The pipe shops we sell to keep asking for the same machine: a welding robot on a floor track, standing beside a bed that holds and turns the pipe. These are small shops with one operator a shift, who now do girth seams, flanges and the odd lengthwise seam by hand. Their pipes are 60 to 350 mm outside, up to 2.8 m long and up to 400 kg, sometimes with a branch that puts the weight 150 mm off centre. Pipes come in by crane and are tacked by eye, so seams wander a couple of millimetres and the torch has to follow. Keep the pipe's centre 700 to 950 mm above the floor so a standing person can work on it.

They weld MIG at up to 300 A. The arm must carry 6 kg on an ISO 9409-1-63-4-M6 flange, its drives need IP54, and nothing hanging off it may snag on the work. The operator has to be able to secure a pipe with the gate open while arm and arc stay dead. The floor units must fit a bay 5.5 m long, and the whole cell should stay under 2.6 t because it goes on an ordinary shop floor. There is 380 V three-phase for 25 kW, and air at 6 bar. The control cabinet and fence are a separate job; yours ends at the plugs.

We'd build 40 a year, and I want materials and labour under 50,000 euros each. We're machine builders: plate work, welding, milling, with castings from a local foundry. Our gantry mill has three axes and reaches 2.5 m in one setting, and there's no budget for moulds.

The designer's answer:

**What the pipe asks for**

The pipe sets most of the loads. 400 kg with its weight 150 mm off centre needs 400 × 9.81 × 0.15 = 590 N m to turn. Shared evenly by two supports, it puts about 2 kN on each. The lengthwise seam settles the layout.

My first thought is an arm fixed at mid-length. With the arm's axis 905 mm from the pipe's and a wrist reach of 1,493 mm, the wrist covers 2 × √(1493² − 905²) = 2.4 m of the line, fully stretched. The ends of a 2.8 m pipe would then be reached only with the torch leaning outward, which leaves no choice of torch angle. A longer arm would cure that, but every extra length loads the shoulder. So the same arm rides on a track with 1,746 mm of travel. The worst seam is at the chuck's jaws, √(905² + 681²) = 1,133 mm from the first axis, and the arm is still well bent there.

Bed and track are two frames. The bed lies on the operator's side and stays open to the crane from above. Cast beds would be heavy and need large patterns for 40 a year, so both frames are welded S235 box tube: 80 × 120 × 8 for the bed and 100 × 180 × 8 for the track. Rails sit on pads that are milled after welding. The gantry reaches 2.5 m, so each frame is moved on once and the pads are divided to suit: 2,080 mm lengths on the bed, 2,320 and 320 mm on the track.

**Holding and turning it**

The chuck's axis is 820 mm above the floor. A bought 500 mm three-jaw chuck takes 50 to 280 mm on the jaws' inner faces, and larger pipes by the bore on the jaws' step. It sits on a 161:1 cycloidal reducer with a 1.5 kW servo, rated at 870 N m against the 590 needed. Welding current leaves through brushes on the chuck's backplate, rated at 500 A, so it doesn't have to pass through the reducer's bearings.

The tail end must keep pushing while the pipe grows with heat. A servo screw would need force control; an air cylinder does it by nature and costs less. A 125 mm bore at 6 bar gives 7.4 kN. The tailstock's own rack drive is rated at only 2.2 kN, so a 20 mm air-driven pin locks the saddle into a slotted bar on the bed. The slots are 125 mm apart and the stroke is 150, so any length from about 1.8 m up finds a slot. Shorter pipes run on chuck and rollers. The thrust acts 636 mm above the pin and tries to tip the saddle: 7.4 × 0.636 / 0.355 = 13 kN, or 6.6 kN on each of two rail blocks. That is why the saddle is long, with its blocks 355 mm apart.

The same thrust tries to tip the headstock with about 6 kN m. It stands on its own jack screws, bolted through to anchored floor pads. The jacks also bring the chuck into line with the tail centre. Only then is its tie to the bed shimmed, tightened, drilled and pinned.

Each of the two supports has four rollers on a screw jack. The inner pair carries pipes up to about 360 mm; below that size the outer pair only catches a pipe set down off centre. Of the jack's 90 mm up and 100 mm down, 83 and 73 cover 60 to 350 mm. Servo drives here would mean four more axes. The cost aim decides against them: supports are pushed along by hand and clamped, and the jacks have handwheels. The jacks are self-locking, so nothing sinks if a hand lets go.

**Getting the torch through the arm**

A torch cable outside the wrist would be simple, and would catch on jaws and branches. I run it through the wrist instead, with one open bow beside the forearm. The fourth and sixth axes get hollow strain wave reducers with guard tubes of 36 mm bore for a 25 mm cable. The price is that the sixth axis's motor can't sit on its own axis. It lies in the forearm and drives through a belt, a 12 mm cross shaft through the fifth axis, and a pair of mitre gears in a sealed grease room.

With all 6 kg at the wire's tip, the fifth axis needs 6 × 9.81 × 0.506 = 30 N m of its 44, plus about 3 for the wrist itself, and the sixth 6 × 9.81 × 0.132 = 7.8 of its 11. For the second axis I use estimated masses with the arm stretched level: 9.81 × (20 × 0.29 + 29 × 0.6 + 14 × 1.0 + 6 × 1.33 + 6 × 1.8) = 550 N m of 585. By the same masses the third comes to about 180 of 215. These two are the tight ones.

That margin sets the materials. Base, turret and shoulder are ductile iron, since their weight doesn't load the second axis. Upper arm, elbow, forearm and wrist are A356 aluminium. All seven are sand cast, because 40 a year pays for patterns but not for dies. Turret and shoulder are separate castings so that a three-axis mill reaches both; six M12 screws, a dowel and a diamond pin join them. The three plastic covers are sintered nylon, which needs no mould.

The first axis could overrun at full speed. Its stop is a soft 25 mm steel pin that bends at 345 × 25³ / 6 = 0.90 kN m. Bending about 25 degrees absorbs 400 J, and then the pin is replaced.

The carriage, with arm and welding equipment, weighs about 505 kg. Its 1.5 kW servo, 10:1 gearbox and 36 mm radius pinion give 1,800 N, enough for 3.5 m/s². At 500 mm/s it carries 63 J into two 40 J buffers. If the motor still pushes, its 1,800 N adds 18 J for every 10 mm they give. That is too much, so they must be larger, or the driver sure to be off by then.

Power source, cooler, feeder, torch, laser seam tracker and torch cleaner are bought. The first two ride on the carriage, so the welding leads to the arm stay short. A drag chain between the track's rails brings everything else; its bend is 193 mm in radius, against 175 allowed. The arm's harness rises through a 48 mm bore in the first axis and crosses the second in a free loop.

**Putting it together and loading it**

Frames are welded, milled, painted and levelled. On the bed the rails come before the blocks, which run on from the end; then follow the rack with its pinion, the tailstock and the supports. The bed's bellows and end plates go on before the headstock, whose tie stands in front of one of them. The headstock is aligned next. The track is fitted in the same order, up to the carriage and its riser, and the arm goes up joint by joint from its base. The wrist's motors go in with their plugs on. The wrist's belts can be tensioned with their motors in place, and the chuck's motor is behind a rear door.

For loading, the console has a key switch and two-hand buttons. At "load" arm, track, chuck and arc stay dead, and the tailstock's valves and servo are live only while both buttons are held. Without that servo the saddle couldn't be driven to its slot and backed onto its pin with the gate open. Its motor turns at 1,000 / 4 = 250 rad/s, which through the 50:1 worm and the 60 mm radius pinion would drive the saddle at 300 mm/s. So at "load" its driver limits the saddle safely to 30 mm/s, by a safety-rated encoder on the motor. The whole travel of 1.59 m then takes 53 s, and the operator's hands are on the console, more than 1.7 m from the tail's point. If supply is lost, pilot checks stop the quill where it is, so a pipe doesn't drop. A second stop button sits on the tailstock's column. The relays and the driver behind this belong to the cabinet.

**Against the brief**

- Pipe diameter, 60 to 350 mm: met by chuck and rollers; at the tail, large bores stay open until their discs are drawn. The cone takes bores up to 275 mm. One for 340 wouldn't fit under the tailstock's hood, whose front lip is 145 mm above the axis. With the quill back, pipe ends and flanges over 290 mm across strike that lip too. So each cell comes with loose stepped discs, turned from 20 mm plate to the bores that the shop orders. Of the 20 mm, 12 sit in the bore, and a 60-degree centre hole, 40 mm at its mouth, takes the tail's point. The point is 84 mm thick at its root and 40 mm thick (84 − 40) / 2 / tan 30° = 38 mm further out, which keeps the disc 55 mm in front of the hood even with the quill back. The largest disc weighs about 15 kg. The model doesn't have the discs yet.
- Length, 2.8 m: met. 3.2 m can be lowered in between jaws and tail centre. Below about 1.8 m the tail centre doesn't reach every pipe.
- 400 kg, 150 mm off centre: met for turning, 590 of 870 N m; a jack carries 3.9 kN of its 10 even with the whole pipe on one support. The rollers' rating is still to be confirmed.
- Centre height: met, 820 mm.
- Girth, flange and lengthwise seams: within reach, at most 1,133 of the wrist's 1,493 mm. The torch's angles at jaws and flanges have still to be worked out.
- Following the seam: tracker fitted; to be tested.
- 300 A: source and torch are for 350 A, but their duty cycle isn't shown. It and the welding cables' must be checked against the longest seam.
- 6 kg on the standard flange: to be tested once the castings are weighed. The estimate stays within the ratings, but leaves the second axis only 35 N m for cables and harness. If they take more, it needs a larger motor, and a larger reducer too, as this one is rated at 600 N m.
- No snagging: torch cable inside the wrist, but its bow at the forearm, the tracker's lead, the wire conduit and the harness loop are outside; to be tested on real programs.
- IP54: intended for the arm's motors, reducers and plugs; to be tested. Frames and cable ways are open.
- Loading with the gate open: met up to the plugs. The jaws close by key. Saddle, lock pin and quill move only under two hands, the saddle at 30 mm/s at most, with arm, track, chuck and arc dead. The cabinet needs a dearer driver for the tailstock, one with a safely limited speed. The interlocks are to be tested with the cabinet.
- Bay of 5.5 m: met, 4.81 m with the tailstock fully back and its cylinder overhanging the bed.
- Mass under 2.6 t: met on an estimate of 2.3 t.
- 25 kW: met, with 9.25 kW of servos and a 13 kVA welder.
- 50,000 euros: not costed, which must be done before release. Box tube frames, hand-set supports, the air quill and sand castings serve it.

I accept one weak spot: going from the smallest pipe to the largest takes about 155 handwheel turns on each support. Besides the track's buffers, two more stay open. The lock pin sits 220 mm to one side, so the thrust also twists the saddle with 1.6 kN m. That puts 1.6 / 0.355 / 2 = 2.3 kN sideways on each block, to be checked with the 6.6 kN against the blocks' rating. The torch cable bows over the fifth axis at an estimated radius of 75 mm, too tight for a 25 mm cable that keeps flexing. It needs a longer bow, less swing of that axis or a cable made for this radius; then its life has to be tested.

design.py (build123d, millimetres) builds the pieces and their assembly, and ends with product, the parts list, where each made piece names the folder of its shop programs. Its other words: bodies: what moves as one, the first standing still; joins: how the copies of a body hold; joints: a tree, each at 0 in the pose drawn; stops: copies that meet at the end of a range; couples: gears, screws, belts and cables; cables: drawn only; order: each copy with the way it comes from, and how far; show: about six seconds of the product at work; stands: false if it is held, hung or bolted down; mounted: what a wall, door or bench holds; slings: cloth or cord fast to two bodies; carries: the load of its use; yearly: how many are made in a year; spec: the ratings, loads, sizes and flows of such a product; drives: what moves each axis; tools: tool points with their payload; tolerances: datums, sizes and fits that matter, by piece. Part 1 of 7:

FILE: design.py
"""Track-mounted pipe welding robot cell: a positioner bed with headstock, two roller supports and tailstock, and beside it a floor track with a six-axis hollow-wrist arm."""
import functools
import math
from bisect import bisect
from itertools import accumulate

from build123d import *


# ---------------------------------------------------------------- named sizes
# Both frames
FRAME_Z = 30  # underside above the floor
BEAM_WALL, CAP_T, CROSS, CROSS_WALL, PAD_T, PAD_W, WIDE_PAD_W = 8, 10, 60, 6, 13, 40, 90
PAD_LAND, SKIM, BLOCK_SINK = 3, 1, 8.5  # the edge that a rail lies against; the depth of a seat milled in a plate; of the blocks' screw heads
RAIL_PITCH, RAIL_H, RAIL_W, RAIL_SINK, BLOCK_H, BLOCK_GRID = 80, 26, 28, 12, 45, 40  # profile rail size 30
RACK, RACK_PITCH, MODULE = 24, 125, 2
SADDLE_T, COVER_T, SKIRT_PITCH = 20, 2, 160
BUFFER_D, BUFFER_L, BUFFER_POST_T = 40, 40, 25
FOOT_W, FOOT_L, FOOT_T, FOOT_SCREW_X, FLOOR_PAD_T, JACK_TOP = 105, 165, 12, 66, 15, 112

# Positioner bed
BED_L, BED_BEAM_X, BED_BEAM_W, BED_BEAM_H, BED_PLATE_T, BED_HALF = 4230, 262, 80, 120, 3, 305
BED_RAIL_Z = FRAME_Z + BED_BEAM_H + PAD_T
SADDLE_Z = BED_RAIL_Z + BLOCK_H - SKIM
DECK_Z = SADDLE_Z + SADDLE_T
SADDLE_HALF, BED_RAIL_L, BED_RACK_L, BED_RAIL_Y = 300, 4160, 2000, 35
BED_FEET_Y = [178 + 990 * k for k in range(5)]
BED_CROSS_Y = [BED_PLATE_T + CROSS / 2 + k * (BED_L - 2 * BED_PLATE_T - CROSS) / 6 for k in range(7)]
BED_RACK_X, BED_RACK_Y = -209, 100
BED_FLOOR_Z, TRAY_X, TRAY_Y, TRAY_L, SUPPLY_X = FRAME_Z + CROSS, (-98, 165), 45, 2050, 60
TAIL_CHAIN_X, TAIL_CHAIN_R, TAIL_CHAIN_H, TAIL_CHAIN_W = 25, 100, 35, 58  # it lies on its side
STOP_X, STOP_Z, STOP_BAR, STOP_OUT, TAIL_STOP_OUT, BED_BUFFERS_Y = 60, 185, 30, 120, 75, (38, 63)  # the buffers from each end of the bed
TAIL_NOSE, TAIL_STOP_X, TAIL_STOP_Y, TAIL_BUFFER_Y = 100, -50, 318, BED_CROSS_Y[3] - 12  # the tailstock's forward stop, which the supports pass over
PLEAT_DEPTH, PLEAT_OPEN, PLEAT_SHUT, BELLOWS_FRAME, LIP = 18, 35, 2.5, 10, 20
CENTRE_Z = 820  # the chuck's axis

# Tailstock, from the front edge of its saddle
TAIL_Y, TAIL_L = 814, 550
TAIL_BLOCKS_Y, CABLE_WINDOW = (115, 470), (120, 206, 24, 66)
LOCK_Y, LOCK_Z, LOCK_PIN, LOCK_STROKE, LOCK_BAR_X, LOCK_BAR, LOCK_PITCH, LOCK_STEPS = 220, 184, 20, 20, 220, (16, 41), 125, range(-5, 8)
LOCK_SLOT, LOCK_PLAY, LOCK_NOTCH = 6, (0.5, 1.5), (20, 13)  # the pin's travel in a slot, and its play along and across that; the notches for the bar's screws
TAIL_PINION_R, WORM_Y, WORM_CENTRES, WORM_H, WORM_PLATE_T, WORM_FLANGE = 60, 138, 63, 112, 10, 100
TAIL_PINION_X = BED_RACK_X + RACK / 2 - MODULE + TAIL_PINION_R
COLUMN_Y, COLUMN_W, COLUMN_D, COLUMN_T, COLUMN_FOOT_T, COLUMN_TOP, COLUMN_TOP_T = 410, 370, 210, 5, 15, 648, 15
HOOD_Y, HOOD_L, HOOD_HALF, HOOD_TOP, HOOD_SKIRT_Z = 273, 352, 167, 983, 790
CYLINDER_Z, CYLINDER_Y, CYLINDER_L, CYLINDER_BORE, CYLINDER_TIES, STROKE, BRACKET_T = 750, 160, 350, 125, 110, 150, 15
QUILL_RAIL_X, QUILL_RAIL_Y, QUILL_RAIL_L, QUILL_BLOCK_H, QUILL_TABLE_T = 105, 285, 360, 30, 15
QUILL_Y, QUILL_L, QUILL_W, QUILL_NOSE, BEARING, SHIELD_T, SHIM_T = 330, 160, 130, 30, (40, 80, 19.75), 0.3, 1  # taper roller bearing 30208
CONE_D, CONE_L, CONE_BORE, POINT_D, CONE_LAND = 280, 110, 36, 84, 12
QUILL_RAIL_Z = COLUMN_TOP - SKIM
BRACKET_Z, BRACKET_FACE_T, BRACKET_HALF = QUILL_RAIL_Z + BRACKET_T, 12, 74
ROD_COLLAR, ROD_THREAD, ROD_NUT_T, COUPLER_L = 65, 54, 13.5, 85  # the piston rod's end to ISO 15552, and its floating joint
QUILL_Z = QUILL_RAIL_Z + QUILL_BLOCK_H + QUILL_TABLE_T

# Roller supports, from their middle
SUPPORTS_Y, SUPPORT_L = (2605, 3525), 180
RAIL_CLAMP_Y, RAIL_CLAMP_Z = -70, 34
STAND_TOP, STAND_T, STAND_HALF, STAND_LEG_X, STAND_D, ROD_X, ROD_D, BUSH_H = 300, 12, 185, 54, 120, 139, 30, 45
ROLLER_HUB_L, CRADLE_PLAY = 56, 0.5  # the hubs slide between the painted cheeks, until their axles draw these shut
CRADLE_Z, CRADLE_HALF, CRADLE_GAP, CHEEK_T, CRADLE_TOP = 607, 175, ROLLER_HUB_L + CRADLE_PLAY, 8, 738
ROLLER_D, ROLLERS = 80, [(-130, 720), (-43, 682), (43, 682), (130, 720)]
LIFT_DOWN, LIFT_UP, WORM_AT, WHEEL_D, WHEEL_Y = 100, 90, (35, 338), 140, 85  # pipes of 50 to 390 reach the chuck's axis
ROD_END_Z, RUN_OUT_RING = DECK_Z + 3, (31, 4)  # the ring on the jack's spindle is the upper stop

# Headstock, from its front face
HEAD_Y, HEAD_HALF, HEAD_D, HEAD_TOP, HEAD_FRONT_T, HEAD_SIDE_T, HEAD_FOOT_T = 4350, 180, 330, 1040, 25, 10, 20
HEAD_FLOOR, HEAD_JACK_X, HEAD_JACKS_Y, TIE_T = FRAME_Z + FOOT_T, 235, (-25, 330), 12
CHUCK_D, CHUCK_BORE, CHUCK_T, CHUCK_REGISTER, CHUCK_PCD, BACKPLATE_T, JAW_W = 500, 200, 141, 440, 465, 25, 50  # three-jaw chuck K11-500
CHUCK_TURN, CONSOLE_TILT, JAW_TRAVEL, BRUSH_R = 3, 28, (-45, 70), 195

# Track, from the middle of its near end
TRACK_X, TRACK_Y, TRACK_L, TRACK_HALF, TRACK_TOP, TRACK_PLATE_T = -905, 1383, 2700, 338, 305, 4
TRACK_BEAM_X, TRACK_BEAM_W, TRACK_BEAM_H, TRACK_RAIL_L, TRACK_RAIL_Y, END_PAD_L = 285, 100, 180, 2640, 30, 4 * RAIL_PITCH
TRACK_RAIL_Z = FRAME_Z + TRACK_BEAM_H + PAD_T
TRACK_FLOOR_Z, NOTCH_HALF, TRACK_COVER_W = 120, 115, 86
TRACK_CROSS_Y = [TRACK_PLATE_T + CROSS / 2 + k * (TRACK_L - 2 * TRACK_PLATE_T - CROSS) / 4 for k in range(5)]
TRACK_FEET_Y = (350, 1150, 2350)
TRACK_RACK_X, TRACK_RACK_Y, TRACK_RACK_L, TRACK_PINION_R = -228, 420, 2250, 36
TRACK_BUFFER_X, TRACK_BUFFER_Y = 215, 29.5
CHAIN_W, CHAIN_H, CHAIN_R, CHAIN_LOOP_Y, CHAIN_LINK, CHAIN_EAR = 184, 60, 193, 152, 62, 22
CHAIN_Z = TRACK_FLOOR_Z + COVER_T + 3

# Carriage, from the arm's first axis
CARRIAGE_Y, CARRIAGE_FRONT, CARRIAGE_BACK, CARRIAGE_HALF = 2095, -210, 605, 322
CARRIAGE_Z = TRACK_RAIL_Z + BLOCK_H - SKIM
CARRIAGE_TOP = CARRIAGE_Z + SADDLE_T
CARRIAGE_BLOCKS_Y, TRACK_DRIVE_Y, GEARBOX_H = (-130, 520), 330, 100  # the motor lifts out in front of the shelf
TRACK_PINION_X = TRACK_RACK_X + RACK / 2 - MODULE + TRACK_PINION_R
RISER, RISER_WALL, RISER_PLATE_T, RISER_MID_Z, ARM_Z = 250, 8, 15, 520, 692
SHELF_X, SHELF_Y, SHELF_END, SHELF_Z, SHELF_TOP, SHELF_T = (-275, 105), (180, 560), 1110, 600, 835, 6
CLEANER_AT, CLEANER_TILT = (-515, -75, 443), 29

J2_X, J2_Z, UPPER_ARM, J4_Z, FOREARM, FLANGE_X = 180, 427, 585, 200, 700, 102
SWING, LEAN, RISE, BEND = 12, 49, 34, 96  # turret; upper arm back from upright; forearm above level; wrist down
ARM_FOOT, ARM_FOOT_T, ARM_BOLTS, BASE_R, BASE_TOP, LEDGE_Z, BOX_X, BOX_PLATE_T = 340, 20, 300, 165, 196, 142, -245, 4
J1_FACE, TURRET_R, TURRET_TOP, J1_MOTOR_Y, CABLE_BORE = 202, 158, 232, 73, 48
BOX_TOP, J1_STOP_R, J1_STOP_ANGLE, J1_LUG_R = 178, 190, 160, 21  # the turret's lug lies opposite the stop pin in mid-range
STOP_PIN_D, STOP_PIN_PRESS, STOP_PIN_FOOT, STOP_PIN_ROOT, STOP_SLEEVE = 25, 0.06, 130, 166, (45, 45)  # u6 in H7
ARM_INNER, ARM_OUTER, HOUSING_FACE, CARRIER_SINK, STOCK = -75, -150, -72, 4, 3
SHOULDER_BACK, J2_MOTOR_Y, ELBOW_BACK, J3_MOTOR_Y = 60, 6, 35, -12
J4_FACE, BARREL_R, ELBOW_REAR, ELBOW_FRONT, J4_PLATE_T, J4_MOTOR_ANGLE = 215, 84, 130, 212, 8, -33
FOREARM_ROOT, COVER_Y, COVER_X, DISC_R, DISC_INNER, DISC_OUTER = 213, -90, 325, 58, -52, -131
SPIGOT_D, SPIGOT_FACE, ROOT_CIRCLE, OUTPUT_SINK = 132, 226, 116, 3
J5_FACE, WRIST_MOTOR_Y, BELT_SLOT = -48, -85, 2
J6_FACE, WRIST_R, WRIST_REAR, CHEEK_R = 91, 52, 40, 44
WRIST_OUTSIDE, WRIST_FLOOR, WRIST_RIM, GEAR_ROOM, GEAR_COVER_X, GEAR_COVER_T = -50.5, -38, -27, 72, 19.5, 4
GASKET_T, GASKET_GAP, TUBE_SEAL, SHAFT_SEAL = 1, 0.8, (40, 47, 4), (12, 19, 3)  # the gear room's gaskets, free and squeezed; its lip seals
MITER_MODULE, MITER_TEETH, MITER_FACE, CROSS_D, CROSS_KEY = 1.5, 44, 6.5, 12, (4, 8)
GUARD_D, GUARD_BORE, GUARD_FLANGE, TORCH_CABLE = 39, 36, (54, 2), 25
TOOL_CIRCLE, TOOL_D, TOOL_PILOT = 63, 80, (40, 6)  # ISO 9409-1-63-4-M6
FEEDER_PAD_Z, FEEDER_PLATE_T, DOME_AT, VALVE_PAD_Z = 86, 6, (169, 72), 12
SPOOL_AT, SPOOL_Y, SPOOL_D, SPOOL_T = (-185, 410), 166, 300, 8
TORCH_TIP = (489, 0, -132)

# Outlines as circles (x, y, radius) that tangents join; a negative radius is a hollow
SHOULDER = [(84, 237, 10), (150, 237, 10), (272, 246, -92), (J2_X, J2_Z, 110), (20, 320, -55)]
ARM_OUTLINE = [(0, 0, 103), (320, -380, -356), (UPPER_ARM, 0, 80), (170, -280, 402)]
ARM_ROOM = [(175, 40, 62), (330, 43, 54), (455, 33, 52)]
ELBOW = [(0, 0, 88), (113, -15, -22), (192, 26, 17), (192, 190, 17), (148, 190, 17), (96, 119, -30), (-52, 73, 16)]
ELBOW_POCKET, ELBOW_WEB = [(108, 49, 25), (180, 42, 18), (180, 62, 18)], -54
# The forearm's sections: x, y from and to, z from and to, fullness, widest line
FOREARM_ROWS = [(FOREARM_ROOT - STOCK, -74, 74, -74, 74, 2, 0), (250, -78, 75, -75, 78, 2.1, 0), (320, -102, 78, -75, 83, 2.8, 0), (400, -123, 80, -75, 86, 3.4, 0), (488, -128, 66, -73, 88, 3.6, 0),
                (549, -128, 14, -67, 87, 3.6, 0), (605, -128, -48, -52, 70, 3.6, 0), (645, -128, -55, -46, 54, 3.6, 0), (700, -128, -55, -44, 46, 3.6, 0)]
FOREARM_ROOM = [(185, -50, 50, -50, 50, 2, 0), (250, -50, 50, -50, 50, 2, 0), (320, -75, 70, -67, 75, 2.8, 0), (400, -76, 73, -68, 79, 3.2, 0), (488, -76, 60, -66, 81, 3.3, 0),
                (540, -74, 48, -58, 76, 3.4, 0), (585, -46, 42, -46, 66, 3, 0), (625, -43, 42, -45, 66, 3, 0)]
FOREARM_MOUTH = [(440, 43, 10), (590, -28, 10), (590, 90, 10), (440, 90, 10)]  # the room opens beside the motors, so that the torch cable bows freely from there on

# Bought units. Servos: flange, pilot, bolt circle, screw, shaft, shaft length, body length
SERVO = {2000: (100, 95, 115, 8, 19, 55, 205), 1500: (130, 110, 145, 8, 22, 55, 190), 1000: (110, 95, 130, 8, 19, 40, 150), 750: (80, 70, 90, 6, 19, 35, 150), 400: (60, 50, 70, 5, 14, 30, 125), 200: (60, 50, 70, 5, 11, 30, 105)}
# Cycloidal reducers: flange, pilot, bolt circle, screws, thread, flange thickness, depth, height of the output, carrier
CYCLO = {"J1": (222, 186, 204, 8, 8, 20, 28, 36, 174), "J2": (190, 158, 175, 12, 8, 20, 32, 36, 146), "J3": (145, 120, 133, 12, 6, 16, 22, 30, 106), "chuck": (244, 204, 226, 8, 12, 25, 24, 42, 170)}
# Hollow strain wave units: flange, its thickness, bolt circle, thread, body, depth, height of the output, length, bore, shaft, output, its circle, threads, thread, input end, its circle, thread
WAVE = {32: (147, 11, 132, 5, 115, 32.5, 25, 63.5, 41, 48, 97, 72, 12, 5, 54, 47.5, 3), 25: (93, 7, 86, 3, 78, 28, 20, 53, 41, 45, 72, 62, 8, 4, 55, 48, 3), 20: (95, 8, 84, 3, 74, 25.5, 19, 49.5, 21, 26, 62, 46, 8, 4, 34, 27.5, 3)}
# Belt stages: the reducer on whose axis the driven pulley lies, motor, pitch, teeth driven and driving, belt width and length
BELT = {"J4": (32, 400, 5, 48, 36, 15, 450), "J5": (20, 400, 3, 45, 36, 9, 735), "J6": (20, 200, 3, 48, 26, 9, 537)}
WAVE_RATIO = {"J4": 80, "J5": 80, "J6": 30}
BALL_BEARINGS = {"6901": (12, 24, 6, 15.8), "6801": (12, 21, 5, 14.9)}  # bore, outside, width, outside of the inner ring
PITCH = {3: 0.5, 4: 0.7, 5: 0.8, 6: 1, 8: 1.25, 10: 1.5, 12: 1.75, 16: 2, 24: 3, 27: 2}
CLEARANCE = {3: 3.4, 4: 4.5, 5: 5.5, 6: 6.6, 8: 9, 10: 11, 12: 13.5, 16: 18}
HEAD = {3: 5.5, 4: 7, 5: 8.5, 6: 10, 8: 13, 10: 16, 12: 18, 16: 24}
COUNTERBORE = {3: 6.5, 4: 8, 5: 10, 6: 11, 8: 14.5, 10: 18, 12: 20, 16: 26}

STEEL, IRON, ALLOY, BAR_ALLOY = "mild steel S235", "ductile iron", "aluminium A356", "aluminium 6061-T6"
WHITE, YELLOW, ORANGE, BLUE, BLACK, GREY, SLATE = "#e6e6e3 paint", "#f7a400 paint", "#ee8400 paint", "#1b3a9c paint", "#1c1c1e paint", "#b4b6b8 paint", "#6f8b99 paint"
CUT = Mode.SUBTRACT
PRESS, LIGHT_PRESS, KEYED_PLAY = 0.03, 0.011, 0.02  # interference of the taper bearings and the small ball bearings; play of hubs on a key
LEAD_IN, CORD, SEAL_STEP = 0.5, 1.5, (1.15, 2)  # chamfer on seats and pilots; an O-ring's cord, and the depth and width of its step
X, Y, Z = Vector(1, 0, 0), Vector(0, 1, 0), Vector(0, 0, 1)

# ---------------------------------------------------------------- pieces and their features
PIECES, FEATURES, OPEN = {}, {}, []


def piece(name, **entry):
    """Enters a piece in the list of pieces, builds it once, and keeps its features for the shop."""
    def enter(make):
        @functools.cache
        @functools.wraps(make)
        def build():
            OPEN.append(FEATURES.setdefault(name, []))
            shape = make()
            threads = [f["thread"] for f in OPEN.pop() if f.get("thread")]
            if threads:
                PIECES[name]["threads"] = threads
            return shape
        build.title, PIECES[name] = name, entry
        return build
    return enter


def made(name, finish, material=STEEL, **more):
    return piece(name, folder=name.lower().replace(" ", "_"), material=material, finish=finish, **more)


def bought(name, sold_as, finish, grams, material="steel", **more):
    return piece(name, bought=sold_as, finish=finish, grams=grams, material=material, **more)


def note(kind, **sizes):
    if OPEN:
        OPEN[-1].append(dict(kind=kind, **sizes))


def rounded_polygon(*corners):
    """A sketch through corners (x, y) or (x, y, radius)."""
    edges, ends = [], []
    for k, corner in enumerate(corners):
        a, b, c = (Vector(*p[:2]) for p in (corners[k - 1], corner, corners[(k + 1) % len(corners)]))
        if len(corner) > 2 and corner[2]:
            u, v = (a - b).normalized(), (c - b).normalized()
            half = math.acos(u.dot(v)) / 2
            ends.append((b + u * (corner[2] / math.tan(half)), b + (u + v).normalized() * (corner[2] / math.sin(half) - corner[2]), b + v * (corner[2] / math.tan(half))))
        else:
            ends.append((b,))
    for k, end in enumerate(ends):
        if (ends[k - 1][-1] - end[0]).length > 1e-6:
            edges.append(Edge.make_line(ends[k - 1][-1], end[0]))
        if len(end) > 1:
            edges.append(Edge.make_three_point_arc(*end))
    return Face(Wire(edges))


def rect(x0, x1, y0, y1, r=0):
    return rounded_polygon((x0, y0, r), (x1, y0, r), (x1, y1, r), (x0, y1, r))


def square(side, r=0):
    return rect(-side / 2, side / 2, -side / 2, side / 2, r)


def disc(d, x=0, y=0):
    return Face(Wire.make_circle(d / 2, Plane((x, y, 0))))


def wrapped(circles, inset=0):
    """A sketch wrapped counter-clockwise round circles (x, y, radius)."""
    rounds, normals, edges = [(Vector(x, y), r - inset) for x, y, r in circles], [], []
    for (a, ra), (b, rb) in zip(rounds, rounds[1:] + rounds[:1]):
        normals.append(math.atan2((b - a).Y, (b - a).X) - math.acos((ra - rb) / (b - a).length))
    rim = lambda k, angle: rounds[k][0] + Vector(math.cos(angle), math.sin(angle)) * rounds[k][1]
    for k, (_, r) in enumerate(rounds):
        turn = (normals[k] - normals[k - 1]) % math.tau - math.tau * (r < 0)
        edges += [Edge.make_three_point_arc(rim(k, normals[k - 1]), rim(k, normals[k - 1] + turn / 2), rim(k, normals[k])), Edge.make_line(rim(k, normals[k]), rim((k + 1) % len(rounds), normals[k]))]
    return Face(Wire(edges))


def plane(axis, at):
    """The sketch plane across an axis: its coordinates are (y, z), (x, z) or (x, y)."""
    return {"X": Plane.YZ.offset(at), "Y": Plane.XZ.offset(-at), "Z": Plane.XY.offset(at)}[axis]


def prism(axis, start, end, sketch, mode=Mode.ADD):
    extrude(plane(axis, start) * sketch, amount=end - start, dir={"X": X, "Y": Y, "Z": Z}[axis], mode=mode)


def rod(axis, start, end, d, at=(0, 0), mode=Mode.ADD):
    prism(axis, start, end, disc(d, *at), mode)


def block(x0, x1, y0, y1, z0, z1, r=0, mode=Mode.ADD):
    prism("Z", z0, z1, rect(x0, x1, y0, y1, r), mode)


def spun(*profile, mode=Mode.ADD):
    """Revolves (radius, z) about z."""
    revolve(Plane.XZ * rounded_polygon(*profile), Axis.Z, mode=mode)


def turned(*profile):
    note("bar", profile=profile)
    spun(*profile)


def plate(axis, start, end, sketch):
    note("plate", axis=axis, start=start, end=end, sketch=sketch)
    prism(axis, start, end, sketch)


def sawn(axis, start, end, w, h, wall=0, at=(0, 0)):
    """A length of flat bar or box tube."""
    note("stock", axis=axis, start=start, end=end, w=w, h=h, wall=wall, at=at)
    prism(axis, start, end, rect(at[0] - w / 2, at[0] + w / 2, at[1] - h / 2, at[1] + h / 2, 1.5 * wall))
    if wall:
        prism(axis, start, end, rect(at[0] - w / 2 + wall, at[0] + w / 2 - wall, at[1] - h / 2 + wall, at[1] + h / 2 - wall, 0.5 * wall), CUT)


def folded(axis, start, end, t, *line, radius=None):
    """Sheet of thickness t, folded square along its middle line; the inner radius is t unless it is given."""
    radius = radius or t
    note("folded", axis=axis, start=start, end=end, t=t, line=line, radius=radius)
    points, sides = [Vector(*p) for p in line], {1: [], -1: []}
    lefts = [Z.cross(b - a).normalized() for a, b in zip(points, points[1:])]
    for k, p in enumerate(points):
        before, after = lefts[max(k - 1, 0)], lefts[min(k, len(lefts) - 1)]
        turn = round(before.cross(after).Z)
        for side, corners in sides.items():
            q = p + (before + after if turn else before) * (side * t / 2)
            corners.append((q.X, q.Y, abs(turn) * (radius if side == turn else radius + t)))
    prism(axis, start, end, rounded_polygon(*sides[-1], *sides[1][::-1]))


def pillow(axis, circles, parting, face, edge=0, draft=2):
    """Half of a cast body: its outline leans in from the parting to the face, whose edge is rounded."""
    inset = abs(face - parting) * math.tan(math.radians(draft))
    half = Solid.make_loft([(plane(axis, at) * wrapped(circles, less)).outer_wire() for at, less in ((parting, 0), (face, inset))], ruled=True)
    return half.fillet(edge, [e for e in half.edges() if abs(tuple(e.center())["XYZ".index(axis)] - face) < 1e-3]) if edge else half


def corners(x0, x1, y0, y1, r):
    return [(x0 + r, y0 + r, r), (x1 - r, y0 + r, r), (x1 - r, y1 - r, r), (x0 + r, y1 - r, r)]


def on(face, at, points=((0, 0),)):
    """Places on a face that looks along "+Z", "-Y", ...: their z points out of it."""
    base = plane(face[1], at)
    out = {"X": X, "Y": Y, "Z": Z}[face[1]] * int(face[0] + "1")
    return [Location(Plane(base.from_local_coords(p), base.x_dir, out)) for p in points]


def under(places, depth):
    return [p * Pos(0, 0, -depth) for p in places]


def flipped(places, depth=0):
    return [p * Pos(0, 0, -depth) * Rot(180, 0, 0) for p in places]


def within(frames, places):
    return [f * p for f in (frames if isinstance(frames, list) else [frames]) for p in places]


def polar(r, angle, at=(0, 0)):
    return (at[0] + r * math.cos(math.radians(angle)), at[1] + r * math.sin(math.radians(angle)))


def ring(circle, count, first=0, at=(0, 0)):
    return [polar(circle / 2, first + k * 360 / count, at) for k in range(count)]


def grid(xs, ys):
    return [(x, y) for x in xs for y in ys]


def four(w, h, at=(0, 0)):
    return grid((at[0] - w / 2, at[0] + w / 2), (at[1] - h / 2, at[1] + h / 2))


def both(x):
    return (-x, x)


def row(length, pitch, start=0):
    """Evenly spaced places, centred on a length."""
    count = int((length - 20) // pitch) + 1
    return [start + (length - (count - 1) * pitch) / 2 + k * pitch for k in range(count)]


def way(place, direction=Z):
    return (place * Pos(direction)).position - place.position


def bores(places, *profile):
    tool = Solid.revolve(Plane.XZ * rounded_polygon(*profile), 360, Axis.Z)
    add([tool.moved(p) for p in places], mode=CUT)


def drilled(places, d, depth, reamed=False, flat=False, blind=False, run_out=1):
    """run_out: how much deeper than its reamer a blind hole is drilled."""
    core, run = d / 2 - 0.1 * reamed, depth + run_out * (reamed and blind)
    bores(places, (0, 0), *([(0, -run - 0.6 * core), (core, -run), (core, -depth)] if blind else [(0, -depth)]), (d / 2, -depth), (d / 2, 0))
    for p in places:
        note("hole", at=p.position, out=way(p), d=d, depth=run, reamed=reamed, flat=flat, blind=blind)


def cleared(places, m, depth, sink=0):
    """Clearance holes for screws, with a counterbore so deep."""
    drilled(places, CLEARANCE[m], depth)
    if sink:
        drilled(places, COUNTERBORE[m], sink, flat=True)


def tapped(places, m, depth, blind=False, pitch=None, run=None):
    """run: how far a blind hole is drilled, if further than its thread needs."""
    pitch = pitch or PITCH[m]
    core, run = (m - pitch) / 2, run or depth + 3 * pitch * blind
    bores(places, (0, 0), *([(0, -run - 0.6 * core), (core, -run), (core, -depth)] if blind else [(0, -depth)]), (m / 2, -depth), (m / 2, 0))
    for p in places:
        note("hole", at=p.position, out=way(p), d=2 * core, depth=run, tap=m, pitch=pitch, tap_depth=depth, blind=blind,
             thread={"male": False, "d": m, "pitch": pitch, "from": list(p.position), "to": list(p.position - way(p) * depth)})


def greased(places, run):
    """Grease passages so long, tapped M8 x 1 for their plugs."""
    tapped(places, 8, 10, True, 1, run)


def zero_mark(axis, angle, r, along):
    """A dimple on a link's rim, about the z of a joint's frame. Two in line find the joint's zero to within a turn of its motor, and the encoder gives the rest."""
    drilled(within(axis * Rot(0, 0, angle), on("+X", r + 0.5, [(0, along)])), 3, 1.5, blind=True)


def milled(face, floor, sketch, height, seat=False):
    """Mills all that stands over a floor within a sketch. seat: a round seat that is finished to H7."""
    note("pocket", face=face, floor=floor, sketch=sketch, height=height, seat=seat)
    prism(face[1], floor, floor + height * int(face[0] + "1"), sketch, CUT)


def seal_step(face, level, d, at=(0, 0)):
    """The step in a face for an O-ring of that bore."""
    milled(face, level - SEAL_STEP[0] * int(face[0] + "1"), disc(d + 2 * SEAL_STEP[1], *at), SEAL_STEP[0] + 0.2)


def led_in(face, mouth, d, at=(0, 0), sealed=False):
    """The chamfer at the mouth of a seat. sealed: under the step for an O-ring."""
    if sealed:
        seal_step(face, mouth, d, at)
    lip = under(on(face, mouth, [at]), SEAL_STEP[0] * sealed)
    bores(lip, (0, 0), (0, -LEAD_IN), (d / 2, -LEAD_IN), (d / 2 + LEAD_IN, 0))
    note("lead-in", at=lip[0].position, out=way(lip[0]), d=d)


def spigot(start, end, d):
    """A rod along z with a lead-in at both ends."""
    r = d / 2
    spun((0, start), (r - LEAD_IN, start), (r, start + LEAD_IN), (r, end - LEAD_IN), (r - LEAD_IN, end), (0, end))


def slot(at, toward, travel, d):
    return wrapped([(*polar(s, toward, at), d / 2) for s in both(travel)])


def stud(m, start, end, pitch=None):
    note("stud", thread={"male": True, "d": m, "pitch": pitch or PITCH[m], "from": [0, 0, start], "to": [0, 0, end]})


def tube_along(d, *points, radius=0):
    """A round bar through points, with bends of that radius."""
    path = Wire.make_polygon(points, close=False)
    path = path.fillet_2d(radius, path.vertices()[1:-1]) if radius else path
    add(Solid.sweep(Face(Wire.make_circle(d / 2, Plane(points[0], z_dir=Vector(points[1]) - Vector(points[0])))), path))


def section(x, y0, y1, z0, z1, n, mid, slope):
    """The outline across X at x. n: 2 an ellipse, 4 full. Both halves lean in from mid by slope, the draft."""
    y, half, edges = (y0 + y1) / 2, (y1 - y0) / 2, []
    for high in (z1 - mid, z0 - mid):
        lean = min(slope * abs(high), 0.6 * half)
        turns = [k * math.pi / 400 for k in range(401)]
        rise = [abs(math.sin(t)) ** (2 / n) if 0 < k < 400 else 0 for k, t in enumerate(turns)]
        fine = [Vector(x, y + (half - lean * r) * math.copysign(abs(math.cos(t)) ** (2 / n), math.cos(t)), mid + high * r) for t, r in zip(turns, rise)]
        run = [0, *accumulate((b - a).length for a, b in zip(fine, fine[1:]))]
        spots = [(bisect(run, s := run[-1] * k / 12) - 1, s) for k in range(1, 12)]
        points = [fine[0], *(fine[i] + (fine[i + 1] - fine[i]) * ((s - run[i]) / (run[i + 1] - run[i])) for i, s in spots), fine[-1]]
        ways = [Vector(0, -lean, sense * high).normalized() * (run[-1] / 12) for sense in (1, -1)]
        edges.append(Edge.make_spline(points, ways, parameters=list(range(13)), scale=False))
    return Wire(edges)


def flowing(rows, count=20, draft=2):
    """A smooth solid along X, lofted at even steps on curves that pass through the rows and never overshoot them."""
    steps = [b[0] - a[0] for a, b in zip(rows, rows[1:])]
    rates = [[(v - u) / h for u, v in zip(a, b)] for a, b, h in zip(rows, rows[1:], steps)]
    slopes = [rates[0], *([2 * p * q / (p + q) if p * q > 0 else 0 for p, q in zip(a, b)] for a, b in zip(rates, rates[1:])), rates[-1]]
    wires = []
    for i in range(count):
        x = rows[0][0] + i * sum(steps) / (count - 1)
        k = min(bisect([r[0] for r in rows], x), len(steps)) - 1
        t, h = (x - rows[k][0]) / steps[k], steps[k]
        sizes = [(1 + 2 * t) * (1 - t) ** 2 * a + t * (1 - t) ** 2 * h * p + t * t * (3 - 2 * t) * b + t * t * (t - 1) * h * q for a, b, p, q in zip(rows[k], rows[k + 1], slopes[k], slopes[k + 1])]
        wires.append(section(*sizes, math.tan(math.radians(draft))))
    return Solid.make_loft(wires)


# ---------------------------------------------------------------- standard parts
def hexagon(across):
    return rounded_polygon(*ring(across / math.cos(math.pi / 6), 6))


@functools.cache
def screw(m, length, standard="ISO4762", name=None):
    """Socket screws: ISO 4762 cap head of class 12.9, ISO 7380 button head, ISO 4026 set screw. All but the earth screws are fitted with medium thread lock."""
    def make_screw():
        with BuildPart() as part:
            top, head = {"ISO4762": (m, [(m / 2, 0), (HEAD[m] / 2, 0), (HEAD[m] / 2, 0.9 * m), (HEAD[m] / 2 - 0.1 * m, m)]),
                         "ISO7380": (0.55 * m, [(m / 2, 0), (0.875 * m, 0), (0.875 * m, 0.15 * m), (0.5 * m, 0.55 * m)]),
                         "ISO4026": (0, [(m / 2, 0)])}[standard]
            spun((0, -length), (m / 2, -length), *head, (0, top))
            prism("Z", top - 0.45 * m, top, hexagon({"ISO4762": 0.8, "ISO4026": 0.5}.get(standard, 0.62) * m), CUT)
        return part.part
    build = piece(name or f"{dict(ISO4762='Cap', ISO7380='Button', ISO4026='Set')[standard]} screw M{m}x{length}", bought=f"{standard} M{m}x{length}", finish="blackened steel")(make_screw)
    build.length = length
    return build


def nut(name, standard, m, across, height):
    def make_nut():
        with BuildPart() as part:
            prism("Z", 0, height, hexagon(across))
            rod("Z", 0, height, m, mode=CUT)
        return part.part
    return piece(name, bought=f"{standard} M{m}", finish="zinc steel")(make_nut)


def washer(name, m, outside, t):
    def make_washer():
        with BuildPart() as part:
            rod("Z", 0, t, outside)
            rod("Z", 0, t, m + 0.5, mode=CUT)
        return part.part
    return bought(name, f"shaft end washer M{m}, {outside} x {t}", "zinc steel", round(outside ** 2 * t * 0.0058))(make_washer)


@functools.cache
def dowel(d, length):
    def make_dowel():
        with BuildPart() as part:
            spun((0, 0), (0.4 * d, 0), (d / 2, 0.1 * d), (d / 2, length - 0.1 * d), (0.4 * d, length), (0, length))
        return part.part
    build = piece(f"Dowel {d}x{length}", bought=f"ISO2338 {d}x{length}", finish="ground steel")(make_dowel)
    build.length = length
    return build


DIAMOND_PRESS, DIAMOND_PLAY = 0.01, 0.03  # of shank and head: with lands a fifth of the diameter wide, the hole may lie 0.07 nearer or further


@functools.cache
def diamond_pin(d, length):
    """Clocks a piece that a pilot or a round dowel centres: its head bears on two lands, and is relieved along x, towards that centre."""
    def make_diamond_pin():
        with BuildPart() as part:
            shank, head, middle = (d + DIAMOND_PRESS) / 2, (d - DIAMOND_PLAY) / 2, length / 2
            spun((0, 0), (0.4 * d, 0), (shank, 0.1 * d), (shank, middle), (head, middle), (head, length - 0.1 * d), (0.4 * d, length), (0, length))
            with BuildSketch(Plane.XY.offset(middle)):
                Circle(d)
                Polygon((0.35 * d, 0), (0, 0.7 * d), (-0.35 * d, 0), (0, -0.7 * d), align=None, mode=CUT)
            extrude(amount=middle, mode=CUT)
        return part.part
    build = bought(f"Diamond pin {d}x{length}", f"diamond locating pin, hardened, {d} x {length}, shank m6, head e8", "ground steel", round(d * d * length * 0.0055, 1))(make_diamond_pin)
    build.length = length
    return build


@functools.cache
def o_ring(bore):
    def make_o_ring():
        with BuildPart() as part:
            Torus((bore + CORD) / 2, CORD / 2)
        return part.part
    return piece(f"O-ring {bore}", bought=f"ORING {bore}x{CORD}", finish="black rubber", material="rubber NBR")(make_o_ring)


def ball_bearing(name, number):
    """Outer and inner ring."""
    bore, outside, width, inner = BALL_BEARINGS[number]

    def make_outer():
        with BuildPart() as part:
            spigot(0, width, outside)
            rod("Z", 0, width, inner + 0.6, mode=CUT)
        return part.part

    def make_inner():
        with BuildPart() as part:
            spun((bore / 2, 0), (inner / 2, 0), (inner / 2, width), (bore / 2, width))
        return part.part
    return [piece(f"{name} {word} ring", bought=f"BEARING {number}", finish="ground steel")(make) for word, make in (("outer", make_outer), ("inner", make_inner))]


@bought("Grease plug", "taper screw plug DIN906 M8x1, steel, hexagon socket 4", "zinc steel", 2)
def make_grease_plug():
    with BuildPart() as part:
        rod("Z", -8.5, -0.5, 8)
        prism("Z", -4.5, 0, hexagon(4), CUT)
        stud(8, -0.5, -8.5, 1)
    return part.part


def heads(places, d):
    """The heads of a bought unit's own screws."""
    head = Solid.revolve(Plane.XZ * rounded_polygon((0, -1), (d / 2, -1), (d / 2, 0.3 * d, 0.2 * d), (0, 0.3 * d)), 360, Axis.Z).cut(Solid.extrude(Pos(0, 0, 0.1 * d) * hexagon(0.4 * d), Z * d))
    add([head.moved(p) for p in places])


def seam(axis, at, outline):
    """The joint line of a bought unit's lid, round its outline."""
    rim = outline.outer_wire()
    prism(axis, at - 0.5, at + 0.5, Face(rim.offset_2d(1), [rim.offset_2d(-0.8)]), CUT)


def rail_section(w, h, play=0):
    half = [(w / 2 + play, -play), (w / 2 + play, 0.45 * h), (0.36 * w + play, 0.58 * h), (0.36 * w + play, 0.68 * h), (w / 2 + play, 0.8 * h), (w / 2 + play, h + play)]
    return rounded_polygon(*half, *[(-x, z) for x, z in half[::-1]])


def profile_rail(name, size, length):
    """A rail along y and its block."""
    w, h, pitch, m, sink, top, wide, long, holes, gap, grams, block_grams = {30: (RAIL_W, RAIL_H, RAIL_PITCH, 8, RAIL_SINK, BLOCK_H, 60, 97, (BLOCK_GRID, BLOCK_GRID, 8, 10), 6, 4.47, 880),
                                                                             20: (20, 17.5, 60, 5, 8.5, QUILL_BLOCK_H, 44, 77, (32, 36, 5, 6), 4.6, 2.21, 300)}[size]
    sold_as = f"profile rail and carriage {size}, standard, {length} long"

    def make_rail():
        with BuildPart() as part:
            prism("Y", 0, length, rail_section(w, h))
            cleared(on("+Z", h, grid([0], row(length, pitch))), m, h, sink)
        return part.part

    def make_block():
        with BuildPart() as part:
            block(-wide / 2, wide / 2, -0.36 * long, 0.36 * long, gap, top)
            block(1 - wide / 2, wide / 2 - 1, -long / 2, long / 2, gap, top - 2)
            prism("Y", -long / 2, long / 2, rail_section(w, h, 0.05), CUT)
            tapped(on("+Z", top, four(*holes[:2])), *holes[2:])
        return part.part
    return bought(f"{name} rail", sold_as, "ground steel", round(grams * length), "bearing steel")(make_rail), bought(f"{name} rail block", sold_as, "ground steel", block_grams, "bearing steel")(make_block)


def keyed(d, start, end, mode=Mode.ADD):
    """A shaft with its parallel key, or the bore for it."""
    rod("Z", start, end, d + KEYED_PLAY * (mode == CUT), mode=mode)
    block(0, 0.6 * d, -round(d / 4) / 2, round(d / 4) / 2, start, end, mode=mode)


def over_key(d, z, length):
    """The place of a set screw that bears on a shaft's key."""
    return on("+X", 0.6 * d + length, [(0, z)])


def rack_set(name, length, radius, shaft):
    """A rack along y with its teeth toward +x, and its pinion."""
    sold_as = f"rack set, module {MODULE}, {length} long, with keyed pinion of {2 * radius // MODULE} teeth, hardened"

    def make_rack():
        with BuildPart() as part:
            block(-RACK / 2, RACK / 2 - MODULE, 0, length, 0, RACK)
            cleared(on("+Z", RACK, grid([-2], row(length, RACK_PITCH))), 6, RACK, 7)
        return part.part

    def make_pinion():
        with BuildPart() as part:
            rod("Z", 2, RACK, 2 * radius - 0.2)
            rod("Z", RACK, RACK + 12, 2 * shaft)
            keyed(shaft, 2, RACK + 12, CUT)
            tapped(over_key(shaft, RACK + 6, 0.4 * shaft), 6, 0.4 * shaft)
        return part.part
    return bought(f"{name} rack", sold_as, "ground steel", round(4.1 * length))(make_rack), bought(f"{name} pinion", sold_as, "ground steel", round(0.6 * radius ** 2))(make_pinion)


def servo_holes(watts):
    return ring(SERVO[watts][2], 4, 45)


def servo_flange(watts):
    return round(SERVO[watts][0] / 10) + 1


def servo_pilot(watts):
    return 5 if SERVO[watts][0] >= 100 else 3


def servo(name, watts):
    """The flange's face lies on z = 0, the shaft points up."""
    side, pilot, _, m, shaft, out, length = SERVO[watts]
    torque, grams = {2000: (6.37, 6300), 1500: (7.2, 8000), 1000: (4, 5200), 750: (2.4, 3200), 400: (1.27, 1600), 200: (0.64, 1200)}[watts]
    sold_as = f"AC servo motor {watts} W, {torque} N m, 220 V, flange {side}, with 24 V brake {round(1.25 * torque, 1)} N m, thermal protector and {'safety-rated ' * (name == 'Tailstock')}absolute encoder"

    def make_case():
        with BuildPart() as part:
            half, waist = side / 2, 0.2 * side
            block(-half, half, -half, half, -servo_flange(watts), 0, 0.06 * side)
            prism("Z", -0.8 * length, 0, rounded_polygon(*[p for x, y in ((1, -1), (1, 1), (-1, 1), (-1, -1)) for p in ((x * half, y * waist), (x * waist, y * half))[::x * y]]))  # stator and brake
            rod("Z", -length, 0, 0.76 * side)  # encoder cap
            spigot(-1, servo_pilot(watts), pilot - 0.02)
            rod("Z", -0.6 * length - 0.5, -0.12 * length + 0.5, 0.56 * side + 1, mode=CUT)
            rod("Z", -0.7 * length - 0.2, servo_pilot(watts), shaft + 0.1, mode=CUT)
            for z in (-0.6 * length, -0.88 * length):  # power and encoder sockets
                rod("X", -half - 0.12 * side, -0.33 * side, 0.2 * side, (0, z))
            cleared(on("+Z", 0, servo_holes(watts)), m, servo_flange(watts))
        return part.part

    def make_rotor():
        with BuildPart() as part:
            rod("Z", -0.7 * length, servo_pilot(watts) + 2, shaft)
            rod("Z", -0.6 * length, -0.12 * length, 0.56 * side)
            keyed(shaft, servo_pilot(watts) + 2, out)
        return part.part
    return bought(f"{name} motor", sold_as, BLACK, round(0.75 * grams))(make_case), bought(f"{name} motor rotor", sold_as, "bright steel", round(0.25 * grams))(make_rotor)


def cyclo_holes(joint):
    return ring(CYCLO[joint][2], CYCLO[joint][3], 180 / CYCLO[joint][3])


CRANKS = (60, 180, 300)
CARRIER = {"J1": (10, ring(120, 6) + [polar(64, a) for a in (210, 270, 330)]),
           "J2": (8, [polar(r, a + b) for a in CRANKS for r, b in ((61, -16), (61, 0), (61, 16), (45, -11), (45, 11))]),
           "J3": (8, [polar(41, a + b) for a in CRANKS for b in (-24, 0, 24)]),
           "chuck": (12, [polar(66, a + b) for a in (105, 285) for b in (-22, 0, 22)])}
BASE_PLUG_ANGLES = (-118, -68)
GREASE_PORTS = {"J1": [polar(70, a) for a in BASE_PLUG_ANGLES], "J2": [polar(41, 240)]}  # in the back of the first case, through the second carrier


def cycloidal(joint, name, sold_as, watts, grams, gear_at=(0, 0), motor_z=0):
    """Case, carrier and input gear. The case's flange seats on z = 0, the carrier looks up; motor_z: where the motor's face lies."""
    outside, pilot, _, _, m, flange, depth, height, carrier = CYCLO[joint]
    shaft, out = SERVO[watts][4:6]

    def make_case():
        with BuildPart() as part:
            spigot(-depth, height - 6, pilot - 0.05)
            rod("Z", 0, flange, outside)
            rod("Z", 4 - depth, height, carrier + 0.1, mode=CUT)
            rod("Z", -depth, 0, CABLE_BORE + 12, mode=CUT)
            for at in GREASE_PORTS.get(joint, ()):
                rod("Z", -depth, 4 - depth, 7, at, CUT)
            cleared(on("+Z", flange, cyclo_holes(joint)), m, flange)
        return part.part

    def make_carrier():
        with BuildPart() as part:
            spigot(4.1 - depth, height, carrier - 0.05)
            if any(gear_at):
                rod("Z", -depth, height, CABLE_BORE, mode=CUT)
                rod("Z", motor_z - out - 4.1, height, shaft + 8.1, gear_at, CUT)
            else:
                rod("Z", -depth, motor_z + out + 4.1, shaft + 8.1, mode=CUT)
                for at in GREASE_PORTS.get(joint, ()):
                    rod("Z", -depth, height, 7, at, CUT)
            tapped(on("+Z", height, CARRIER[joint][1]), CARRIER[joint][0], 2 * CARRIER[joint][0] + 2)
        return part.part

    def make_gear():  # in the motor's coordinates
        with BuildPart() as part:
            rod("Z", out - 24, out + 4, shaft + 8)
            keyed(shaft, out - 24, out, CUT)
        return part.part
    return (bought(f"{name} reducer case", sold_as, "grey steel", round(0.32 * grams))(make_case), bought(f"{name} reducer carrier", sold_as, "bright steel", round(0.68 * grams) - 100)(make_carrier),
            bought(f"{name} reducer input gear", sold_as, "bright steel", 100)(make_gear))


def wave_input_end(size):
    return WAVE[size][6] - 1 - WAVE[size][7]


def output_screws(size):
    return ring(WAVE[size][11], WAVE[size][12], 180 / WAVE[size][12])


def output_pin(size):
    return [(-WAVE[size][11] / 2, 0)]


OUTPUT_PIN_IN = 6


def strain_wave(name, size, torque, grams, series=""):
    """Housing, output and hollow input shaft. The flange seats on z = 0, the output looks up; its rim is the pilot of the next link."""
    outside, flange, circle, m, barrel, depth, height, _, bore, shaft, output, _, _, out_m, end, in_circle, in_m = WAVE[size]
    sold_as = f"strain wave reducer, sealed hollow unit {size}{series}, {WAVE_RATIO[name]} to 1, {torque} N m, bore {bore}"

    def make_housing():
        with BuildPart() as part:
            spigot(-depth, height - 4, barrel - 0.02)
            rod("Z", 0, flange, outside)
            rod("Z", 2, height, output + 0.9, mode=CUT)
            rod("Z", -depth, height, shaft + 0.9, mode=CUT)
            cleared(on("+Z", flange, ring(circle, 12)), m, flange)
        return part.part

    def make_output():
        with BuildPart() as part:
            spigot(2.3, height, output - 0.02)
            rod("Z", 0, height, shaft + 0.9, mode=CUT)
            tapped(on("+Z", height, output_screws(size)), out_m, 2 * out_m + 1)
            drilled(on("+Z", height, output_pin(size)), out_m, OUTPUT_PIN_IN)
        return part.part

    def make_input():
        with BuildPart() as part:
            rod("Z", wave_input_end(size), height - 1, shaft)
            rod("Z", wave_input_end(size), -depth - 0.4, end)
            rod("Z", wave_input_end(size), height - 1, bore, mode=CUT)
            tapped(on("-Z", wave_input_end(size), ring(in_circle, 6)), in_m, 5.5)
        return part.part
    return [bought(f"{name} reducer {word}", sold_as, "grey steel", g, "alloy steel")(make) for word, g, make in zip(("housing", "output", "input shaft"), grams, (make_housing, make_output, make_input))]


def belt_centres(joint):
    _, _, pitch, driven, driving, _, length = BELT[joint]
    free = length - pitch * (driven + driving) / 2
    return (free + math.sqrt(free ** 2 - 2 * ((driven - driving) * pitch / math.pi) ** 2)) / 4


def belt_faces(joint):
    """The faces of both pulleys, outer and inner, in the reducer's coordinates. The sixth axis's belt runs outside the fifth's."""
    top = belt_faces("J5")[0] - 4 if joint == "J6" else -WAVE[BELT[joint][0]][5] - 1.5
    return top - BELT[joint][5] - 3, top


def pulley_screws(joint):
    return on("-Z", belt_faces(joint)[0], ring(WAVE[BELT[joint][0]][15], 3))


def pulley_set_screw(joint, length=6):
    return over_key(SERVO[BELT[joint][1]][4], belt_faces(joint)[1] + 7 if joint == "J6" else sum(belt_faces(joint)) / 2, length)


KEY_TOP = CROSS_D / 2 + 1.5


def cross_set_screw(length=10):
    return on("+X", KEY_TOP + length, [(0, sum(belt_faces("J6")) / 2)])


def cross_bore(start, end):
    """A hub's bore for the cross shaft, with a keyway to DIN 6885."""
    rod("Z", start, end, CROSS_D + KEYED_PLAY, mode=CUT)
    block(0, KEY_TOP + 0.3, *both(CROSS_KEY[0] / 2), start, end, mode=CUT)


def belt_stage(joint):
    """Driven pulley, motor pulley and belt, in the reducer's coordinates, the motor toward +x."""
    size, watts, pitch, driven, driving, width, length = BELT[joint]
    (low, top), r1, r2 = belt_faces(joint), driven * pitch / math.tau, driving * pitch / math.tau
    hub = {"J6": (26, 14)}.get(joint)  # it reaches back to the motor's shaft, through the other belt's loop

    def flanged(r, open_end=False):
        end = [(r - 2, top)] if open_end else [(r + 2.5, top - 1), (r + 2.5, top)]
        spun((0, low), (r + 2.5, low), (r + 2.5, low + 1), (r - 0.5, low + 1), (r - 0.5, top - 1), *end, (0, top))

    def make_driven():
        with BuildPart() as part:
            flanged(r1, joint == "J4")  # the fourth axis's is pushed into its belt, which the motor's pulley guides
            if joint == "J6":
                rod("Z", top, belt_faces("J5")[0], BALL_BEARINGS["6801"][3])
                cross_bore(low, belt_faces("J5")[0])
                tapped(cross_set_screw(r1 - 0.5 - KEY_TOP), 4, r1 - 0.5 - KEY_TOP)
            else:
                rod("Z", wave_input_end(size), top, WAVE[size][14] + 0.02, mode=CUT)
                rod("Z", low, top, WAVE[size][8] - 3 * (joint == "J5"), mode=CUT)
                cleared(pulley_screws(joint), WAVE[size][16], top - low)
            if joint == "J5":  # the seat of the cross shaft's outer bearing
                rod("Z", low, low + BALL_BEARINGS["6801"][2], BALL_BEARINGS["6801"][1] - LIGHT_PRESS, mode=CUT)
        return part.part

    def make_driving():
        with BuildPart() as part:
            flanged(r2)
            if hub:
                rod("Z", top, top + hub[1], hub[0])
            keyed(SERVO[watts][4], low, top + (hub[1] if hub else 0), CUT)
            rim = round((hub[0] / 2 if hub else r2 - 0.5) - 0.6 * SERVO[watts][4], 1)
            tapped(pulley_set_screw(joint, rim + 0.1), 4, rim + 0.1)
        return part.part

    def make_belt():
        with BuildPart() as part:
            prism("Z", low + 1.5, top - 1.5, wrapped([(0, 0, r1 + 1.3), (belt_centres(joint), 0, r2 + 1.3)]))
            prism("Z", low + 1.5, top - 1.5, wrapped([(0, 0, r1 - 0.48), (belt_centres(joint), 0, r2 - 0.48)]), CUT)
        return part.part
    return (bought(f"{joint} reducer pulley", f"timing pulley {pitch}M, {driven} teeth, {'one flange' if joint == 'J4' else 'flanged'}, {'keyed' if joint == 'J6' else 'bored for the hollow shaft'}", "aluminium", round(r1 * r1 * width / 160), "aluminium")(make_driven),
            bought(f"{joint} motor pulley", f"timing pulley {pitch}M, {driving} teeth, flanged, keyed", "aluminium", round(r2 * r2 * width / 100) + 15 * bool(hub), "aluminium")(make_driving),
            bought(f"{joint} belt", f"timing belt {length}-{pitch}M-{width}, {pitch} mm pitch", "black rubber", round(length * width / 350), "rubber")(make_belt))


@bought("Buffer", "polyurethane stop buffer 40 x 40, 40 J, with M8 stud", "black rubber", 70, "rubber")
def make_buffer():
    with BuildPart() as part:
        rod("Z", 0, BUFFER_L, BUFFER_D)
        rod("Z", -12, 0, 8)
        stud(8, 0, -12)
    return part.part


SOCKET_HOLES, SOCKET_BORE, SOCKET_IN, SOCKET_OUT = on("+Z", 4, ring(56, 4, 45)), 36.5, 16, 50

def flange_socket(name, sold_as, grams, shell=21):
    def make_socket():
        with BuildPart() as part:
            prism("Z", 0, 4, square(51, 4))
            spun((0, -SOCKET_IN), (18, -SOCKET_IN), (18, 4), (shell - 3, 4), (shell - 3, 14), (shell, 14), (shell, 36), (shell - 8, SOCKET_OUT), (0, SOCKET_OUT))
            cleared(SOCKET_HOLES, 4, 4)
        return part.part
    return bought(name, sold_as, "#2a2a2a plastic", grams, "aluminium")(make_socket)


make_flange_socket = flange_socket("Flange socket", "sealed circular flange socket size 28 with its plug and cable clamp, keying N, 40 A motor poles with brake and screened signal poles", 190)
make_signal_socket = flange_socket("Signal socket", "sealed circular flange socket size 22 with its plug and cable clamp, keying W, signal poles only, 24 V 5 A", 140, 17)
make_welding_socket = flange_socket("Welding socket", "insulated bulkhead coupling with its keyed plug: one 400 A pole, gas, two water", 420)
SUPPLY_HOLES, SUPPLY_FACE = on("+Z", 6, grid(both(SUPPLY_X), [0])), -32


@bought("Supply connector", "heavy-duty modular connector with keyed plugs and strain relief: 400 A, 40 A, signal, earth, air and gas poles", "#55585a plastic", 900, "PA6")
def make_supply_connector():
    with BuildPart() as part:
        prism("X", -72, 72, rounded_polygon((-49, 3), (-21, 3), (-21, 0), (18, 0), (18, 6), (SUPPLY_FACE, 6), (SUPPLY_FACE, 46), (-49, 46)))
        cleared(SUPPLY_HOLES, 6, 6)
    return part.part


EARTH_WASHER_T = 0.7
EARTH_LEAD, EARTH_STACK = (22, 0, EARTH_WASHER_T + 3), EARTH_WASHER_T + 1


@bought("Earth terminal", "crimp ring terminal M6, 4-6 mm2", "#d9c018 plastic", 3, "copper")
def make_earth_terminal():
    with BuildPart() as part:
        prism("Z", EARTH_WASHER_T, EARTH_STACK, wrapped([(0, 0, 6), (10, 0, 2.5)]))
        rod("X", 8, EARTH_LEAD[0], 5.8, (0, EARTH_LEAD[2]))
        rod("Z", 0, EARTH_STACK, 6.4, mode=CUT)
    return part.part


@bought("Earth washer", "toothed lock washer DIN 6798 A, M6", "zinc steel", 0.3)
def make_earth_washer():  # it bites the frame, on a spot that is masked from the paint, under the terminal
    with BuildPart() as part:
        spun((3.2, 0), (5.5, 0), (5.5, EARTH_WASHER_T), (3.2, EARTH_WASHER_T))
    return part.part


# ---------------------------------------------------------------- frames: welded from box tube; the seats of rails and racks are milled and tapped after welding
# A frame is longer than the gantry's table and is moved on once, so the pads come in one length for each reach
def beam(w, h, start, end):
    with BuildPart() as part:
        sawn("Y", start, end, w, h, BEAM_WALL, (0, FRAME_Z + h / 2))
    return part.part


def cap_holes(w, h):
    return four(w - 34, h - 34, (0, FRAME_Z + h / 2))


def cap(w, h):
    plate("Y", -CAP_T / 2, CAP_T / 2, rect(-w / 2, w / 2, FRAME_Z, FRAME_Z + h, 4))
    tapped(on("-Y", -CAP_T / 2, cap_holes(w, h)), 6, CAP_T)


def rail_pad(w, start, length, side, rack=None):
    """The seat of a rail, which is pushed against the land on that side. rack: its x, start and length; it lies against the land's other edge."""
    ends = (start - 30, start + length + 30)
    with BuildPart() as part:
        sawn("Y", start, start + length, w, PAD_T + PAD_LAND, at=(side * (w - PAD_W) / 2, (PAD_LAND - PAD_T) / 2))
        milled("+Z", 0, rect(*sorted((side * RAIL_W / 2, -side * PAD_W)), *ends), PAD_LAND)
        tapped(on("+Z", 0, grid([0], row(length, RAIL_PITCH, start))), 8, PAD_T)
        if rack:
            milled("+Z", 0, rect(rack[0] - RACK / 2, w, *ends), PAD_LAND)
            tapped(on("+Z", 0, grid([rack[0] - 2], row(rack[2], RACK_PITCH, rack[1]))), 6, PAD_T)
    return part.part


def buffer_post(low, axis):
    """Its face toward the slide lies on y = 0."""
    with BuildPart() as part:
        sawn("Z", low, axis + BUFFER_D / 2, BUFFER_D, BUFFER_POST_T, at=(0, -BUFFER_POST_T / 2))
        tapped(on("+Y", 0, [(0, axis)]), 8, 14, True)
    return part.part


@made("Bed beam", WHITE)
def make_bed_beam():
    return beam(BED_BEAM_W, BED_BEAM_H, BED_PLATE_T + CAP_T, BED_L - BED_PLATE_T - CAP_T)


TIE_PIN, TIE_HOLE, TIE_SHIM_T, TIE_WASHER_T = (22, 97), 20, 2, 5  # the dowel's place, outward from the beam's middle; the holes leave the M12 screws 4 all round
TIE_SCREWS_Z = [TIE_PIN[1] + z for z in both(19)]
TIE_PINS_AT = grid(both(BED_BEAM_X + TIE_PIN[0]), TIE_PIN[1:])


@made("Bed beam cap", WHITE)
def make_bed_beam_cap():
    with BuildPart() as part:
        cap(BED_BEAM_W, BED_BEAM_H)
    return part.part


@made("Bed tie cap", WHITE)
def make_bed_tie_cap():  # its dowel's hole is drilled and reamed through the headstock's tie, once the chuck is in line
    with BuildPart() as part:
        cap(BED_BEAM_W, BED_BEAM_H)
        tapped(on("-Y", -CAP_T / 2, grid([0], TIE_SCREWS_Z)), 12, CAP_T)
        drilled(on("-Y", -CAP_T / 2, [TIE_PIN]), 10, CAP_T, reamed=True)
    return part.part


BED_CROSS_HOLES = grid(both(73), [FRAME_Z + CROSS / 2])
BED_EARTH = Pos(-180, 0, BED_FLOOR_Z) * Rot(0, 0, 90)


@made("Bed cross member", WHITE)
def make_bed_cross_member():
    with BuildPart() as part:
        sawn("X", *both(BED_BEAM_X - BED_BEAM_W / 2), CROSS, CROSS, CROSS_WALL, (0, FRAME_Z + CROSS / 2))
        tapped(on("-Y", -CROSS / 2, BED_CROSS_HOLES) + on("+Z", BED_FLOOR_Z, grid(both(SUPPLY_X), [0])) + [BED_EARTH], 6, CROSS_WALL)
    return part.part


@made("Bed rail pad", WHITE)
def make_bed_rail_pad():
    return rail_pad(WIDE_PAD_W, BED_RAIL_Y, BED_RAIL_L / 2, -1)


@made("Bed rack pad", WHITE)
def make_bed_rack_pad():
    return rail_pad(WIDE_PAD_W, BED_RAIL_Y, BED_RAIL_L / 2, 1, (BED_RACK_X + BED_BEAM_X, BED_RACK_Y, BED_RACK_L))


LOCK_STATIONS = [TAIL_Y + LOCK_Y + k * LOCK_PITCH + LOCK_SLOT / 2 for k in LOCK_STEPS]
LOCK_BAR_GRIP = LOCK_BAR[1] - LOCK_NOTCH[1]
LOCK_BAR_HOLES = on("+Z", BED_RAIL_Z + LOCK_BAR_GRIP, [(LOCK_BAR_X, y + LOCK_PITCH / 2) for y in LOCK_STATIONS[:-1]])


@made("Bed lock pad", WHITE)
def make_bed_lock_pad():  # the lock bar's seat is milled in one set-up with the rail's, which gives the pin its height
    with BuildPart() as part:
        add(rail_pad(WIDE_PAD_W, BED_RAIL_Y, BED_RAIL_L / 2, -1))
        milled("+Z", 0, rect(-WIDE_PAD_W, LOCK_BAR_X + LOCK_BAR[0] / 2 - BED_BEAM_X, 0, 2 * BED_RAIL_Y + BED_RAIL_L / 2), PAD_LAND)
        tapped(within(Pos(-BED_BEAM_X, 0, -BED_RAIL_Z), under(LOCK_BAR_HOLES, LOCK_BAR_GRIP)), 8, PAD_T)
    return part.part


@made("Lock bar", "blackened steel")
def make_lock_bar():  # the pin enters mid-slot, and the saddle backs it onto the slot's end, which takes the quill's thrust; the pitch is less than the quill's stroke
    faces, top = [LOCK_BAR_X + a for a in both(LOCK_BAR[0] / 2)], BED_RAIL_Z + LOCK_BAR[1]
    with BuildPart() as part:
        plate("X", *faces, rect(LOCK_STATIONS[0] - 40, LOCK_STATIONS[-1] + 40, BED_RAIL_Z, top))
        for y in LOCK_STATIONS:
            prism("X", *faces, slot((y, LOCK_Z), 0, LOCK_SLOT / 2 + LOCK_PLAY[0] - LOCK_PLAY[1], LOCK_PIN + 2 * LOCK_PLAY[1]), CUT)
        for p in LOCK_BAR_HOLES:
            prism("X", *faces, rect(*(p.position.Y + a for a in both(LOCK_NOTCH[0] / 2)), p.position.Z, top + 5, 2), CUT)
        cleared(LOCK_BAR_HOLES, 8, LOCK_BAR_GRIP)
    return part.part


@made("Bed buffer post", WHITE)
def make_bed_buffer_post():
    return buffer_post(BED_FLOOR_Z, STOP_Z)


TRAY_Z = BED_FLOOR_Z + COVER_T
